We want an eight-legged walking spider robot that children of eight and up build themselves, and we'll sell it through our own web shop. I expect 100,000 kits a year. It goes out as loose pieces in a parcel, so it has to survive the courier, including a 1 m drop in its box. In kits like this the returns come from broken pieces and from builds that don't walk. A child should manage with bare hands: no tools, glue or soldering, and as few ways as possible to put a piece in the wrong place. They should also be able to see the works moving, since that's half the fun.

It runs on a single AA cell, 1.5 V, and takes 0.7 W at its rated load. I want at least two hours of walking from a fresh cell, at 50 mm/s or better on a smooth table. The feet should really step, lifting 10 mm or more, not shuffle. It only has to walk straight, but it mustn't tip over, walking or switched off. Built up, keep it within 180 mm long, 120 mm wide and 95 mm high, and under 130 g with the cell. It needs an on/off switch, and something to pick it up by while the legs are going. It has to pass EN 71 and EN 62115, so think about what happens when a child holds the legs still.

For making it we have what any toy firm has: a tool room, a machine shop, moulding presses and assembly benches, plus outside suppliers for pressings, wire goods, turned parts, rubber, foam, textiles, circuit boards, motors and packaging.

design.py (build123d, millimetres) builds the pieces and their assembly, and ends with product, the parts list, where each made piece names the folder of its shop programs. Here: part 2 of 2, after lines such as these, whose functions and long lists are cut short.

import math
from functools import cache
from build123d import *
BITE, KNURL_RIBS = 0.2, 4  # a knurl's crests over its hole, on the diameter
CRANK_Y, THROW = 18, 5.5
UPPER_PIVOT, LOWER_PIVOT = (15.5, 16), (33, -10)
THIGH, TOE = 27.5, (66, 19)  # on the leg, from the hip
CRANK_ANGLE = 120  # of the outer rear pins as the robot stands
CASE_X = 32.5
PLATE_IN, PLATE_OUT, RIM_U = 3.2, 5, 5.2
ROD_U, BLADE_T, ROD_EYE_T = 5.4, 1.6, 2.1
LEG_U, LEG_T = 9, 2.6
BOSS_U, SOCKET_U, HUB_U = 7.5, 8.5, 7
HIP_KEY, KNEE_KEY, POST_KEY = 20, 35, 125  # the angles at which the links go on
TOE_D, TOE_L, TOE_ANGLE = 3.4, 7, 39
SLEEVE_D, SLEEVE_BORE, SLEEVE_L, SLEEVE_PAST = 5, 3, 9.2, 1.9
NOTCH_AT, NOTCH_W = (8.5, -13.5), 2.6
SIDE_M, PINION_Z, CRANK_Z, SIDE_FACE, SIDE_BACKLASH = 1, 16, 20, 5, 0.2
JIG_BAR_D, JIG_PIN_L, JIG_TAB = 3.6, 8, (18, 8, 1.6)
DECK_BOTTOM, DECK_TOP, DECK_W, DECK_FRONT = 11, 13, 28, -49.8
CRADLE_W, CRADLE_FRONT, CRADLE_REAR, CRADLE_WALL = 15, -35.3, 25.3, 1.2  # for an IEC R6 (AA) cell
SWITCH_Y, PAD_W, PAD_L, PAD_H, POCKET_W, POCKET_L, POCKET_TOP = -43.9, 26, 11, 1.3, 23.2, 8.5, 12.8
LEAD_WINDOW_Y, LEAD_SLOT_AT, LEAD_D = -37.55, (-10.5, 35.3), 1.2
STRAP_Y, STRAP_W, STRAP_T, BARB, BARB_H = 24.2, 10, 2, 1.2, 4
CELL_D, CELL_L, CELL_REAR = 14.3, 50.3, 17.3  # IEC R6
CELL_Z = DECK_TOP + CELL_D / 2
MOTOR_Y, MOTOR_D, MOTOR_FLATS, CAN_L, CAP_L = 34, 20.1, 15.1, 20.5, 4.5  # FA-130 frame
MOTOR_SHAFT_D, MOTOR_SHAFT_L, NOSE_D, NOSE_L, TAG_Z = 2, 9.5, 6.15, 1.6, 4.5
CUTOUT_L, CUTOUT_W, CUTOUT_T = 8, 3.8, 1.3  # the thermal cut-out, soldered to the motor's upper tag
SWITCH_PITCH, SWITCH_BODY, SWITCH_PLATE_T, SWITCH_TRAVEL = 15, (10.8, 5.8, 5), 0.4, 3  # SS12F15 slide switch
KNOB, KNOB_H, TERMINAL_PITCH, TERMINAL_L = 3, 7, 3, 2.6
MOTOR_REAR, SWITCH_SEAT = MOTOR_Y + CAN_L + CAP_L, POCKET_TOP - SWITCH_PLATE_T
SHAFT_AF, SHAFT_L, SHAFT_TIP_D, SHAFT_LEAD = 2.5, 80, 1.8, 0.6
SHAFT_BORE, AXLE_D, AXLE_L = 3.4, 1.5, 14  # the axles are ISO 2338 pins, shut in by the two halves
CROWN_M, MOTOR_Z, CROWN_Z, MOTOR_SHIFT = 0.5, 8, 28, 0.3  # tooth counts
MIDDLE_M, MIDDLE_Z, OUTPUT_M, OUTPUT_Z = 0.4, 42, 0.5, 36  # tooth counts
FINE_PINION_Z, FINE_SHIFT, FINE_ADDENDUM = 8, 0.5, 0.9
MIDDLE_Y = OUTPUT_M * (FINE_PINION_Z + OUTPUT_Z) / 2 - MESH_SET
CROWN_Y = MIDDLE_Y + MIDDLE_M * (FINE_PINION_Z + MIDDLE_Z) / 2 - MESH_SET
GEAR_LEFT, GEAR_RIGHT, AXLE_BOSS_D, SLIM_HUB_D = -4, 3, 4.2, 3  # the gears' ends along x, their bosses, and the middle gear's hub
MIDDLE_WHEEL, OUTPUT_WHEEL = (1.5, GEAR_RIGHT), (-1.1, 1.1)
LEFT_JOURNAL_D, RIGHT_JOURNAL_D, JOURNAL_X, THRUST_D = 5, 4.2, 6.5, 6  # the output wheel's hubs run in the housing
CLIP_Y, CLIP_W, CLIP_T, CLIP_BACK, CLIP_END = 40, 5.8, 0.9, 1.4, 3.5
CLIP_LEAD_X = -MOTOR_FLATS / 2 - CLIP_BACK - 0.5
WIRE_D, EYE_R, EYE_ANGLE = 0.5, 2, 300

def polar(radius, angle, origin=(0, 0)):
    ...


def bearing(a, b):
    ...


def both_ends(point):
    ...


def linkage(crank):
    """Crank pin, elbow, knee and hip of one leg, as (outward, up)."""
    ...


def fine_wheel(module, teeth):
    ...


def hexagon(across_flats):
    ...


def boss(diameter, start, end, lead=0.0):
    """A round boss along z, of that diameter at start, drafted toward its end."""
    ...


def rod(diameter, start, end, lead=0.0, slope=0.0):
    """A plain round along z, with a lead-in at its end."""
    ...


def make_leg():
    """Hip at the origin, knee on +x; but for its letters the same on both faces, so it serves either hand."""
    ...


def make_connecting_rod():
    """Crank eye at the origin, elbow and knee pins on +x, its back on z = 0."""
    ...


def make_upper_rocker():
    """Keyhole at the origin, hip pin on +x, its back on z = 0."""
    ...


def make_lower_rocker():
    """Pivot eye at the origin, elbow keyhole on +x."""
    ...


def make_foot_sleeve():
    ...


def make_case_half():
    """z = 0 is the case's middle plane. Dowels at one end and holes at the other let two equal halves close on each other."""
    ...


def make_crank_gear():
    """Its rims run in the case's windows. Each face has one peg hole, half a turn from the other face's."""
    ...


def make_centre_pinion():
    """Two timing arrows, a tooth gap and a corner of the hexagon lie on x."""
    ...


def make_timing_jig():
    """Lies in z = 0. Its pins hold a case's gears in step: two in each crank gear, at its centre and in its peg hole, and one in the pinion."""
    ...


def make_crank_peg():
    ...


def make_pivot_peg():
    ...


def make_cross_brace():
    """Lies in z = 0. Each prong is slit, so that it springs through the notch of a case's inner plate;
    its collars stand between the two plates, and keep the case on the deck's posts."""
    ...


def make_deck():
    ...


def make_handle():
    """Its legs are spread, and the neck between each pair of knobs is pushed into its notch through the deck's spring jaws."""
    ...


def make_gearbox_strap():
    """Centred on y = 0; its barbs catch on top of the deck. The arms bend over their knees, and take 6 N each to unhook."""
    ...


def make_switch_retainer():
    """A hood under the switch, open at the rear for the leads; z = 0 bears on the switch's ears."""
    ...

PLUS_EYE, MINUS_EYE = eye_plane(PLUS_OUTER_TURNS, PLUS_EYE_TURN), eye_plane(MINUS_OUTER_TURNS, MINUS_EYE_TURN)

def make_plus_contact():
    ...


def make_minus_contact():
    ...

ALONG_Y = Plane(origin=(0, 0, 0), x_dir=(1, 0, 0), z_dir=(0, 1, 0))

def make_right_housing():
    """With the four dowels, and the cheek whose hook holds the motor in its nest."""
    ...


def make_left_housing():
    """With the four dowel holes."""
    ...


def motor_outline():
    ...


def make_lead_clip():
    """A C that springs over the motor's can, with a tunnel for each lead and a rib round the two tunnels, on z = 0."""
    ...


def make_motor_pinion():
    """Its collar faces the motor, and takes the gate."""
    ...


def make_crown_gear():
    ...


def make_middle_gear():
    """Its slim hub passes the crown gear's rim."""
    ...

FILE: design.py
@cache
def make_output_wheel():
    """Its hubs are the shaft's journals; its collar and its right end stop it in the housing, and the shaft with it.
    Where the hub is thick, a rib on each flat of the bore crushes on the shaft, whatever the scatter of bar and moulding."""
    rib = 0.4
    with BuildPart() as gear:
        extrude(Plane.XY.offset(OUTPUT_WHEEL[0]) * fine_wheel(OUTPUT_M, OUTPUT_Z), amount=OUTPUT_WHEEL[1] - OUTPUT_WHEEL[0])
        add(boss(THRUST_D, OUTPUT_WHEEL[0], GEAR_LEFT))
        add(rod(LEFT_JOURNAL_D, 0, -JOURNAL_X, 0.15))
        add(rod(RIGHT_JOURNAL_D, 0, JOURNAL_X, 0.15))
        extrude(hexagon(SHAFT_AF + 0.04), amount=JOURNAL_X, both=True, mode=Mode.SUBTRACT)
        with BuildSketch(Plane.XY.offset(GEAR_LEFT + 0.5)):
            with PolarLocations((SHAFT_AF - BITE) / 2 + rib, 6, 30):
                RegularPolygon(rib, 4)
        extrude(amount=OUTPUT_WHEEL[1] - GEAR_LEFT - 0.5)
    return gear.part


@cache
def make_drive_shaft():
    with BuildPart() as shaft:
        extrude(hexagon(SHAFT_AF), amount=SHAFT_L / 2)
        add(rod(SHAFT_TIP_D + 2 * SHAFT_LEAD, 0, SHAFT_L / 2, SHAFT_LEAD), mode=Mode.INTERSECT)
        mirror(about=Plane.XY)
    return shaft.part


# ---------------------------------------------------------------- bought parts


@cache
def make_gear_axle():
    with BuildPart() as axle:
        add(rod(AXLE_D, 0, AXLE_L))
        chamfer(axle.edges().filter_by(GeomType.CIRCLE), 0.15)
    return axle.part


@cache
def make_motor_can():
    """z = 0 is the motor's front face, and +z runs to its rear."""
    with BuildPart() as can:
        extrude(motor_outline(), amount=CAN_L)
        fillet(can.edges().group_by(Axis.Z)[0], 0.8)
        add(rod(NOSE_D, 0, -NOSE_L, 0.2))
        Cylinder(MOTOR_SHAFT_D / 2 + 0.03, 3 * CAN_L, mode=Mode.SUBTRACT)
        # Notches that clock the cap
        with Locations((0, MOTOR_D / 2, CAN_L), (0, -MOTOR_D / 2, CAN_L)):
            Box(3.6, 1.4, 3.6, mode=Mode.SUBTRACT)
    return can.part


@cache
def make_motor_cap():
    with BuildPart() as cap:
        extrude(Plane.XY.offset(CAN_L) * motor_outline(), amount=CAP_L)
        fillet(cap.edges().group_by(Axis.Z)[-1], 0.6)
        add(rod(10, CAN_L + CAP_L, CAN_L + CAP_L + 2.2, 0.4))
        with Locations((-3.6, 0, CAN_L + CAP_L + 1.2)):
            Box(2, 10, 2, align=(Align.MAX, Align.CENTER, Align.MIN), mode=Mode.SUBTRACT)
        with Locations((0, MOTOR_D / 2, CAN_L + CAP_L), (0, -MOTOR_D / 2, CAN_L + CAP_L)):
            Box(3.6, 3, 2 * CAP_L + 1, mode=Mode.SUBTRACT)
        Cylinder(MOTOR_SHAFT_D / 2 + 0.03, 3 * CAN_L, mode=Mode.SUBTRACT)
        # Solder tags
        with Locations(*[(-MOTOR_FLATS / 2, z, CAN_L + 1.5) for z in (-TAG_Z, TAG_Z)]):
            Box(2.4, 2, 0.4, align=(Align.MAX, Align.CENTER, Align.CENTER))
        # Thermal cut-out on the can's flat, from the upper tag to a tag of its own for the red lead
        with Locations((-MOTOR_FLATS / 2, -TAG_Z, CAN_L + 1.5)):
            Box(CUTOUT_T, CUTOUT_W, CUTOUT_L, align=(Align.MAX, Align.CENTER, Align.MAX))
        with Locations((-MOTOR_FLATS / 2 - 0.5, -TAG_Z, CAN_L + 1.5 - CUTOUT_L)):
            Box(1.9, 2, 0.4, align=(Align.MAX, Align.CENTER, Align.CENTER))
    return cap.part


@cache
def make_motor_shaft():
    with BuildPart() as shaft:
        add(rod(MOTOR_SHAFT_D, CAN_L + CAP_L + 3.5, -MOTOR_SHAFT_L, 0.2))
    return shaft.part


@cache
def make_switch_body():
    """z = 0 is the top of its mounting plate."""
    length, width, height = SWITCH_BODY
    under = (Align.CENTER, Align.CENTER, Align.MAX)
    with BuildPart() as body:
        with BuildSketch():
            RectangleRounded(SWITCH_PITCH + 4.5, width, 1.2)
            with Locations(*both_ends((SWITCH_PITCH / 2, 0))):
                Circle(1.2, mode=Mode.SUBTRACT)
        extrude(amount=-SWITCH_PLATE_T)
        Box(length, width, height + SWITCH_PLATE_T, align=under)
        with Locations(*[(k * TERMINAL_PITCH, 0, -height - SWITCH_PLATE_T) for k in (-1, 0, 1)]):
            Box(0.4, 1.6, TERMINAL_L, align=under)
        # The frame's four tabs, folded over the base
        with Locations((0, 0, -height - SWITCH_PLATE_T)):
            with GridLocations(4, width - 1.4, 2, 2):
                Box(1, 1.4, 0.3, align=under)
        Box(KNOB + SWITCH_TRAVEL, KNOB + 0.1, 1, align=under, mode=Mode.SUBTRACT)
        with Locations((0, 0, -SWITCH_PLATE_T)):
            Box(6.1 + SWITCH_TRAVEL, 4.1, 2.1, align=under, mode=Mode.SUBTRACT)
    return body.part


@cache
def make_switch_slider():
    with BuildPart() as slider:
        with Locations((0, 0, -SWITCH_PLATE_T - 0.05)):
            Box(6, 4, 2, align=(Align.CENTER, Align.CENTER, Align.MAX))
            Box(KNOB, KNOB, KNOB_H + SWITCH_PLATE_T, align=(Align.CENTER, Align.CENTER, Align.MIN))
        # Grooves for the finger
        with BuildSketch(Plane.XZ):
            with Locations((0, KNOB_H - 0.05)):
                with GridLocations(0.7, 0, 4, 1):
                    RegularPolygon(0.25, 4)
        extrude(amount=KNOB, both=True, mode=Mode.SUBTRACT)
    return slider.part


@cache
def make_cell():
    with BuildPart() as cell:
        add(rod(CELL_D, 0, CELL_L - 1.2))
        chamfer(cell.edges().filter_by(GeomType.CIRCLE), 0.4)
        add(rod(5.1, CELL_L - 1.2, CELL_L))
    return cell.part


# ---------------------------------------------------------------- placing


class LegSet:
    """One of the eight linkages. side: right 1, left -1; face: outer 1, inner -1; end: rear 1, front -1.
    The two legs of a crank gear are half a turn apart, and so are the front and rear legs of a face."""

    def __init__(self, side, face, end):
        self.side, self.face, self.end, self.out = side, face, end, side * face
        self.crank = f"{'right' if side > 0 else 'left'} {'rear' if end > 0 else 'front'}"
        self.name = f"{self.crank} {'outer' if face > 0 else 'inner'}"
        self.pin, self.elbow, self.knee, self.hip = linkage(end * CRANK_ANGLE + (0 if face > 0 else 180))

    def point(self, spot, layer):
        return [self.side * CASE_X + self.out * layer, self.end * spot[0], spot[1]]

    def link(self, a, b, layer, normal=None):
        origin = Vector(self.point(a, layer))
        return Plane(origin, Vector(self.point(b, layer)) - origin, (normal or self.out, 0, 0)).location

    def leg(self):
        return self.link(self.hip, self.knee, LEG_U, -self.end)

    def sleeve(self):
        return self.leg() * Plane(origin=(*polar(SLEEVE_PAST, TOE_ANGLE, TOE), 0), z_dir=(*polar(-1, TOE_ANGLE), 0)).location


def across(x, y, angle=0.0):
    """A gear's place: its z along x, turned by angle."""
    return Plane(origin=(x, y, 0), x_dir=(0, *polar(1, angle)), z_dir=(1, 0, 0)).location


def in_mesh(angle, teeth, mate_teeth):
    """The angle of the gear that lies behind one that stands at angle."""
    return 180 + (180 - angle * teeth) / mate_teeth


SIDES = (1, -1)
LEGS = [LegSet(side, face, end) for side in SIDES for face in (1, -1) for end in (-1, 1)]
CRANKS = [(side, end) for side in SIDES for end in (-1, 1)]
SHAFT_ANGLE = -CRANK_ANGLE * CRANK_Z / PINION_Z
MIDDLE_ANGLE = in_mesh(SHAFT_ANGLE, OUTPUT_Z, FINE_PINION_Z)
CROWN_ANGLE = in_mesh(MIDDLE_ANGLE, MIDDLE_Z, FINE_PINION_Z)
MOTOR_ANGLE = 180 + (CROWN_ANGLE * CROWN_Z + 180) / MOTOR_Z
RIDE = -min(make_foot_sleeve().moved(s.sleeve()).bounding_box().min.Z for s in LEGS)  # the drive shaft over the floor
BODY = Pos(0, 0, RIDE)
MOTOR = BODY * Pos(0, MOTOR_Y, 0) * ALONG_Y.location
PLUS_SEAT = Plane(origin=(0, CRADLE_FRONT, CELL_Z), x_dir=(1, 0, 0), z_dir=(0, 1, 0))
MINUS_SEAT = Plane(origin=(0, CRADLE_REAR, CELL_Z), x_dir=(-1, 0, 0), z_dir=(0, -1, 0))
JIG_AT = (-62, 75)  # the kit's jig, put aside on the floor after use

if __name__ == "__main__":
    assembly = Compound(children=[
        BODY * make_deck(),  # Deck-1
        BODY * make_handle(),  # Handle-1
        BODY * Pos(0, STRAP_Y) * make_gearbox_strap(),  # Gearbox strap-1
        BODY * Pos(0, SWITCH_Y, POCKET_TOP) * make_switch_body(),  # Switch body-1
        BODY * Pos(SWITCH_TRAVEL / 2, SWITCH_Y, POCKET_TOP) * make_switch_slider(),  # Switch slider-1
        BODY * Pos(0, SWITCH_Y, SWITCH_SEAT) * make_switch_retainer(),  # Switch retainer-1
        BODY * PLUS_SEAT.location * make_plus_contact(),  # Plus contact-1
        BODY * MINUS_SEAT.location * make_minus_contact(),  # Minus contact-1
        BODY * Pos(0, CELL_REAR, CELL_Z) * Rot(X=90) * make_cell(),  # Cell-1
        BODY * make_left_housing(),  # Left housing-1
        BODY * make_right_housing(),  # Right housing-1
        MOTOR * make_motor_can(),  # Motor can-1
        MOTOR * make_motor_cap(),  # Motor cap-1
        MOTOR * make_motor_shaft(),  # Motor shaft-1
        MOTOR * Pos(0, 0, 0.8 - MOTOR_SHAFT_L) * Rot(Z=MOTOR_ANGLE) * make_motor_pinion(),  # Motor pinion-1
        BODY * Pos(0, CLIP_Y + CLIP_W / 2) * ALONG_Y.location * make_lead_clip(),  # Lead clip-1
        *[BODY * across(-AXLE_L / 2, y) * make_gear_axle() for y in (MIDDLE_Y, CROWN_Y)],  # Gear axle
        BODY * across(0, CROWN_Y, CROWN_ANGLE) * make_crown_gear(),  # Crown gear-1
        BODY * across(0, MIDDLE_Y, MIDDLE_ANGLE) * make_middle_gear(),  # Middle gear-1
        BODY * across(0, 0, SHAFT_ANGLE) * make_output_wheel(),  # Output wheel-1
        BODY * across(0, 0, SHAFT_ANGLE) * make_drive_shaft(),  # Drive shaft-1
        *[BODY * Pos(side * CASE_X, 0) * Rot(Z=90 * side * face) * Rot(X=90) * make_case_half() for side in SIDES for face in (1, -1)],  # Case half
        *[BODY * across(side * CASE_X, 0, SHAFT_ANGLE) * make_centre_pinion() for side in SIDES],  # Centre pinion
        *[BODY * across(side * CASE_X, end * CRANK_Y, CRANK_ANGLE + 90 - 90 * side * end) * make_crank_gear() for side, end in CRANKS],  # Crank gear
        BODY * Pos(0, 0, NOTCH_AT[1]) * make_cross_brace(),  # Cross brace-1
        *[BODY * s.link(s.pin, s.elbow, RIM_U) * make_crank_peg() for s in LEGS],  # Crank peg
        *[BODY * s.link(LOWER_PIVOT, (0, LOWER_PIVOT[1]), BOSS_U) * make_pivot_peg() for s in LEGS],  # Pivot peg
        *[BODY * s.link(s.pin, s.knee, ROD_U) * make_connecting_rod() for s in LEGS],  # Connecting rod
        *[BODY * s.link(UPPER_PIVOT, s.hip, ROD_U) * make_upper_rocker() for s in LEGS],  # Upper rocker
        *[BODY * s.link(LOWER_PIVOT, s.elbow, LEG_U) * make_lower_rocker() for s in LEGS],  # Lower rocker
        *[BODY * s.leg() * make_leg() for s in LEGS],  # Leg
        *[BODY * s.sleeve() * make_foot_sleeve() for s in LEGS],  # Foot sleeve
        Pos(*JIG_AT, JIG_BAR_D / 2) * Rot(Z=90) * make_timing_jig(),  # Timing jig-1
    ])

    BLUE, SMOKE, CLEAR = "#2a36d6 translucent plastic", "#3b383f translucent plastic", "clear"
    X, Y, Z = [1, 0, 0], [0, 1, 0], [0, 0, 1]
    MOTOR_NAME, SWITCH_NAME = "130 DC motor, FA-130 frame, 1.5 V 0.7 W, 11000 rpm unloaded, with knurled shaft and self-resetting thermal cut-out", "SS12F15 slide switch 50 V 0.5 A"

    def made(name, material, finish, **more):
        return {name: {"folder": name.lower().replace(" ", "_"), "material": material, "finish": finish, **more}}

    def at(x, y, z):
        return [x, y, z + RIDE]

    def pivot(s, spot, layer):
        return at(*s.point(spot, layer))

    def hinge(name, on, place, axis=X):
        return {"name": name, "type": "hinge", "on": on, "moves": name, "at": place, "axis": axis}

    def put(copies, way, travel, **more):
        return {"put": copies if isinstance(copies, list) else [copies], "from": way, "travel": travel, **more}

    def swing(s, centre, now, then):
        """The turn that brings a bayonet's lugs to their notches."""
        return {"at": pivot(s, centre, LEG_U), "axis": [s.end, 0, 0], "angle": (then - now + 180) % 360 - 180}

    def leg_steps(n, s):
        thigh, out, back = bearing(s.hip, s.knee), [s.out, 0, 0], [-s.out, 0, 0]
        return [
            {"group": f"{s.name} leg set", "steps": [
                {"put": [f"Leg-{n}"]},
                put(f"Upper rocker-{n}", back, 10, turn=swing(s, s.hip, bearing(s.hip, UPPER_PIVOT), thigh - HIP_KEY)),
                put(f"Connecting rod-{n}", back, 10, turn=swing(s, s.knee, bearing(s.knee, s.pin), thigh - KNEE_KEY)),
                put(f"Lower rocker-{n}", out, 10, turn=swing(s, s.elbow, bearing(s.elbow, LOWER_PIVOT), bearing(s.elbow, s.pin))),
            ]},
            put(f"@{s.name} leg set", out, 15, turn=swing(s, UPPER_PIVOT, bearing(UPPER_PIVOT, s.hip), POST_KEY)),
            put([f"Pivot peg-{n}", f"Crank peg-{n}"], out, 18),
        ]

    def sleeve_step(n, s):
        outward, up = polar(1, bearing(s.hip, s.knee) - TOE_ANGLE)
        return put(f"Foot sleeve-{n}", [0, s.end * outward, up], 12)

    def case_steps(k, side):
        out = [side, 0, 0]
        return [
            {"group": f"side case {k}", "steps": [
                {"put": [f"Case half-{2 * k}"]},
                put([f"Crank gear-{2 * k - 1}", f"Crank gear-{2 * k}"], out, 15),
                put(f"Centre pinion-{k}", out, 18),
                put(f"Case half-{2 * k - 1}", out, 15),
                *[step for n, s in NUMBERED if s.side == side for step in leg_steps(n, s)],
            ]},
            put(f"@side case {k}", out, 35),
        ]

    NUMBERED = list(enumerate(LEGS, 1))
    CRANK_OF = {(s.side, s.end): (s.crank + " crank", f"Crank gear-{CRANKS.index((s.side, s.end)) + 1}") for s in LEGS}
    TAG_X, TAG_Y = -MOTOR_FLATS / 2 - 2.2, MOTOR_Y + CAN_L + 1.5
    TERMINAL_Z = SWITCH_SEAT - SWITCH_BODY[2] - TERMINAL_L + 0.7
    PLUS_TIE = PLUS_SEAT.from_local_coords(PLUS_EYE.origin) - Vector(0, 0, EYE_R)
    MINUS_TIE = MINUS_SEAT.from_local_coords(MINUS_EYE.origin) + Vector(0, EYE_R, 0)

    def lead(colour, *points):
        return {"d": LEAD_D, "finish": f"{colour} plastic", "through": [["frame", at(*place), way] for place, way in points]}

    product = {
        "name": "Eight-legged walking spider robot kit",
        "yearly": 100000,
        "pieces": {
            **{k: v for name in ("Deck", "Handle", "Gearbox strap", "Switch retainer", "Case half", "Centre pinion", "Crank gear", "Cross brace", "Crank peg", "Pivot peg", "Timing jig")
               for k, v in made(name, "ABS", BLUE).items()},
            **{k: v for name in ("Leg", "Connecting rod", "Upper rocker", "Lower rocker") for k, v in made(name, "ABS", SMOKE).items()},
            **made("Left housing", "ABS", CLEAR),
            **made("Right housing", "ABS", CLEAR),
            **made("Lead clip", "ABS", CLEAR),
            **made("Motor pinion", "acetal (POM)", "white plastic"),
            **made("Crown gear", "PA6", "#3fc02c plastic"),
            **made("Middle gear", "PA6", "white plastic"),
            **made("Output wheel", "acetal (POM)", "#3fc02c plastic"),
            **made("Drive shaft", "cold-heading steel C10C", "zinc steel"),  # drawn wire, free of lead
            **made("Foot sleeve", "rubber", "#ff35b0 rubber"),
            **made("Plus contact", "spring steel", "nickel", flexible=True),
            **made("Minus contact", "spring steel", "nickel", flexible=True),
            "Gear axle": {"bought": f"ISO2338 {AXLE_D}x{AXLE_L}"},
            "Cell": {"bought": "CELL AA", "finish": "black plastic", "grams": 23},
            "Motor can": {"bought": MOTOR_NAME, "material": "steel", "finish": "zinc steel", "grams": 15},
            "Motor cap": {"bought": MOTOR_NAME, "material": "PA6", "finish": "#22d06a plastic", "grams": 1.2},  # with the cut-out
            "Motor shaft": {"bought": MOTOR_NAME, "material": "steel", "finish": "steel", "grams": 0.9},
            "Switch body": {"bought": SWITCH_NAME, "material": "steel", "finish": "zinc steel", "grams": 0.8},
            "Switch slider": {"bought": SWITCH_NAME, "material": "PA6", "finish": "black plastic", "grams": 0.1},
        },
        "bodies": {
            "frame": ["Deck-1"],
            "switch": ["Switch slider-1"],
            "motor": ["Motor shaft-1", "Motor pinion-1"],
            "crown gear": ["Crown gear-1"],
            "middle gear": ["Middle gear-1"],
            "drive shaft": ["Drive shaft-1", "Output wheel-1", "Centre pinion-1", "Centre pinion-2"],
            **{body: [gear, *[f"Crank peg-{n}" for n, s in NUMBERED if (s.side, s.end) == key]] for key, (body, gear) in CRANK_OF.items()},
            **{f"{s.name} rod": [f"Connecting rod-{n}"] for n, s in NUMBERED},
            **{f"{s.name} upper rocker": [f"Upper rocker-{n}"] for n, s in NUMBERED},
            **{f"{s.name} lower rocker": [f"Lower rocker-{n}"] for n, s in NUMBERED},
            **{f"{s.name} leg": [f"Leg-{n}", f"Foot sleeve-{n}"] for n, s in NUMBERED},
        },
        "joins": [
            ["Handle-1", "Deck-1", "snap"],
            ["Gearbox strap-1", "Deck-1", "snap"],
            ["Switch retainer-1", "Deck-1", "press"],
            ["Plus contact-1", "Deck-1", "clamp"],  # its coils pinch the end wall
            ["Minus contact-1", "Deck-1", "clamp"],
            ["Cell-1", "Deck-1", "snap"],
            ["Right housing-1", "Left housing-1", "press"],
            ["Lead clip-1", "Motor can-1", "snap"],
            ["Motor pinion-1", "Motor shaft-1", "press"],
            ["Output wheel-1", "Drive shaft-1", "press"],  # the hexagon carries the torque, and the bore's ribs hold the shaft endwise
            *[[f"Case half-{2 * k - 1}", f"Case half-{2 * k}", "press"] for k in (1, 2)],
            *[[f"Case half-{2 * k}", "Deck-1", "press"] for k in (1, 2)],  # lightly ribbed posts; the brace's collars lock the cases on them
            *[["Cross brace-1", f"Case half-{2 * k}", "snap"] for k in (1, 2)],
            *[[f"Crank peg-{n}", CRANK_OF[s.side, s.end][1], "press"] for n, s in NUMBERED],
            *[[f"Pivot peg-{n}", f"Case half-{(n + 1) // 2}", "press"] for n, s in NUMBERED],
            *[[f"Foot sleeve-{n}", f"Leg-{n}", "press"] for n, s in NUMBERED],
        ],
        "joints": [
            {"name": "switch", "type": "slide", "on": "frame", "moves": "switch", "at": at(0, SWITCH_Y, POCKET_TOP), "axis": X,
             "range": [-SWITCH_TRAVEL, 0], "holds_by": ["Switch slider-1", "Switch body-1"]},
            hinge("drive shaft", "frame", at(0, 0, 0)),
            hinge("middle gear", "frame", at(0, MIDDLE_Y, 0)),
            hinge("crown gear", "frame", at(0, CROWN_Y, 0)),
            hinge("motor", "frame", at(0, MOTOR_Y, 0), Y),
            *[hinge(body, "frame", at(side * CASE_X, end * CRANK_Y, 0)) for (side, end), (body, gear) in CRANK_OF.items()],
            *[joint for s in LEGS for joint in (
                hinge(f"{s.name} rod", f"{s.crank} crank", pivot(s, s.pin, ROD_U + 1)),
                hinge(f"{s.name} lower rocker", "frame", pivot(s, LOWER_PIVOT, LEG_U)),
                hinge(f"{s.name} upper rocker", "frame", pivot(s, UPPER_PIVOT, ROD_U + 1)),
                hinge(f"{s.name} leg", f"{s.name} upper rocker", pivot(s, s.hip, LEG_U)),
            )],
        ],
        "stops": [{"joint": "switch", "at": end, "between": ["Switch slider-1", "Switch body-1"]} for end in (-SWITCH_TRAVEL, 0)],
        "loops": [loop for s in LEGS for loop in (
            {"between": [f"{s.name} rod", f"{s.name} lower rocker"], "at": pivot(s, s.elbow, LEG_U), "axis": X},
            {"between": [f"{s.name} rod", f"{s.name} leg"], "at": pivot(s, s.knee, LEG_U), "axis": X},
        )],
        "couples": [
            {"follows": "middle gear", "drive": "drive shaft", "ratio": -OUTPUT_Z / FINE_PINION_Z, "between": ["Middle gear-1", "Output wheel-1"]},
            {"follows": "crown gear", "drive": "middle gear", "ratio": -MIDDLE_Z / FINE_PINION_Z, "between": ["Crown gear-1", "Middle gear-1"]},
            {"follows": "motor", "drive": "crown gear", "ratio": CROWN_Z / MOTOR_Z, "between": ["Motor pinion-1", "Crown gear-1"]},
            *[{"follows": body, "drive": "drive shaft", "ratio": -PINION_Z / CRANK_Z, "between": [gear, f"Centre pinion-{SIDES.index(side) + 1}"]}
              for (side, end), (body, gear) in CRANK_OF.items()],
        ],
        # Unloaded, the motor makes 11,000 rpm on 0.18 A, and the shaft 133 rpm. The winding is taken as 1 ohm: 1.15 mN m an ampere
        # Through 82.7:1 at 60%, 0.45 A gives the rated 15 mN m, under the motor's best point of 0.52 A; the cell's 1.25 A at a stall gives 60.
        # Level walking asks 9 mN m on average, and 18 to 40 for a moment where the feet change over.
        "drives": [{"joint": "drive shaft", "by": ["Motor can-1", "Motor shaft-1"], "rated": 0.015, "peak": 0.05, "speed": 780}],
        "balances": True,  # it walks, always on four feet, and stands without power too
        # One rail: the AA cell, 1.5 V; 0.18 A with the legs free, 0.34 A walking, 0.45 A at rated torque; there is no driver, board or sensor.
        # The switch's 0.5 A is what it breaks at 50 V; at 1.5 V no arc stands, and the 1.25 A of a start or stall leaves 0.05 W in its contacts.
        # As drawn the switch is off; slid to -x it joins its middle and left terminals.
        # Cell plus, plus contact, short red lead, switch, long red lead, thermal cut-out, motor, black lead, minus contact, cell minus.
        "cables": [
            lead("red", (PLUS_TIE, [-0.75, -0.1, -0.65]), ((0.9, LEAD_WINDOW_Y, DECK_TOP), [0, 0, -1]),
                 ((0.9, LEAD_WINDOW_Y, DECK_BOTTOM), [0, 0, -1]), ((0, SWITCH_Y + 0.8, TERMINAL_Z), [0, -1, 0])),
            lead("red", ((-TERMINAL_PITCH, SWITCH_Y + 0.8, TERMINAL_Z), Y), ((-TERMINAL_PITCH, SWITCH_Y + 5, TERMINAL_Z), Y), ((-12, -14, 5), [-0.15, 1, 0]),
                 ((-13.2, 0, 5), Y), ((-13.2, STRAP_Y + 4, TAG_Z), Y), ((CLIP_LEAD_X, CLIP_Y - 1, TAG_Z), Y),                 ((CLIP_LEAD_X, TAG_Y - 0.2 - CUTOUT_L, TAG_Z), Y)),
            lead("black", ((TAG_X, TAG_Y - 0.2, -TAG_Z), [0, -1, 0]), ((CLIP_LEAD_X, CLIP_Y + CLIP_W + 1, -TAG_Z), [0, -1, 0]), ((CLIP_LEAD_X, CLIP_Y, -TAG_Z), [0, -1, 0]),
                 ((-12.6, LEAD_SLOT_AT[1] - 0.7, 1.5), [-0.2, -0.15, 1]), ((-13, LEAD_SLOT_AT[1], DECK_BOTTOM), Z), ((-13, LEAD_SLOT_AT[1], DECK_TOP), Z), ((-8, LEAD_SLOT_AT[1] - 0.5, CELL_Z - 0.5), [1, -0.3, 0.3]),
                 (MINUS_TIE, [1, -0.6, 0])),
        ],
        # Timing: each case's three gears are set on the jig, with the pinion's arrows pointing at the crank gears' peg holes, and the jig is drawn off
        # before the case is closed. The second case goes on the shaft with its arrows and pegs standing as the first one's do.
        "order": [
            {"put": ["Deck-1"]},
            {"group": "gearbox", "steps": [
                {"put": ["Left housing-1"]},
                put(["Gear axle-1", "Gear axle-2"], X, 20),
                put("Crown gear-1", X, 15),
                {"group": "output", "steps": [{"put": ["Drive shaft-1"]}, put("Output wheel-1", X, 46)]},
                put("@output", X, 55),
                put("Middle gear-1", X, 15),
                {"group": "motor", "steps": [{"put": ["Motor can-1", "Motor cap-1", "Motor shaft-1"]}, put("Motor pinion-1", [0, -1, 0], 8)]},
                put("@motor", X, 20),
                put("Right housing-1", X, 45),
                put("Lead clip-1", [-1, 0, 0], 20),
            ]},
            put("@gearbox", [0, 0, -1], 10),
            put("Gearbox strap-1", [0, 0, -1], 30),
            put(["Switch body-1", "Switch slider-1"], [0, 0, -1], 15),
            put("Switch retainer-1", [0, 0, -1], 12),
            put(["Plus contact-1", "Minus contact-1"], Z, 14),
            put("Handle-1", Z, 25),  # its legs are spread, and enter the notches from the sides
            *[step for k, side in enumerate(SIDES, 1) for step in case_steps(k, side)],
            put("Cross brace-1", [0, 0, -1], 8),
            *[sleeve_step(n, s) for n, s in NUMBERED],
            {"put": ["Cell-1"], "path": [[0, 0, 15], [0, -70, 0]]},
            put("Timing jig-1", Z, 10),
        ],
        "beside": ["Timing jig-1"],
        "show": [
            {"move": {"switch": -SWITCH_TRAVEL}, "seconds": 0.5},
            {"move": {"drive shaft": 3600}, "seconds": 4.7, "steady": True},
            {"move": {"switch": 0}, "seconds": 0.5},
        ],
        "spec": {"grams": 121, "volts": 1.5, "watts": 0.7},
    }
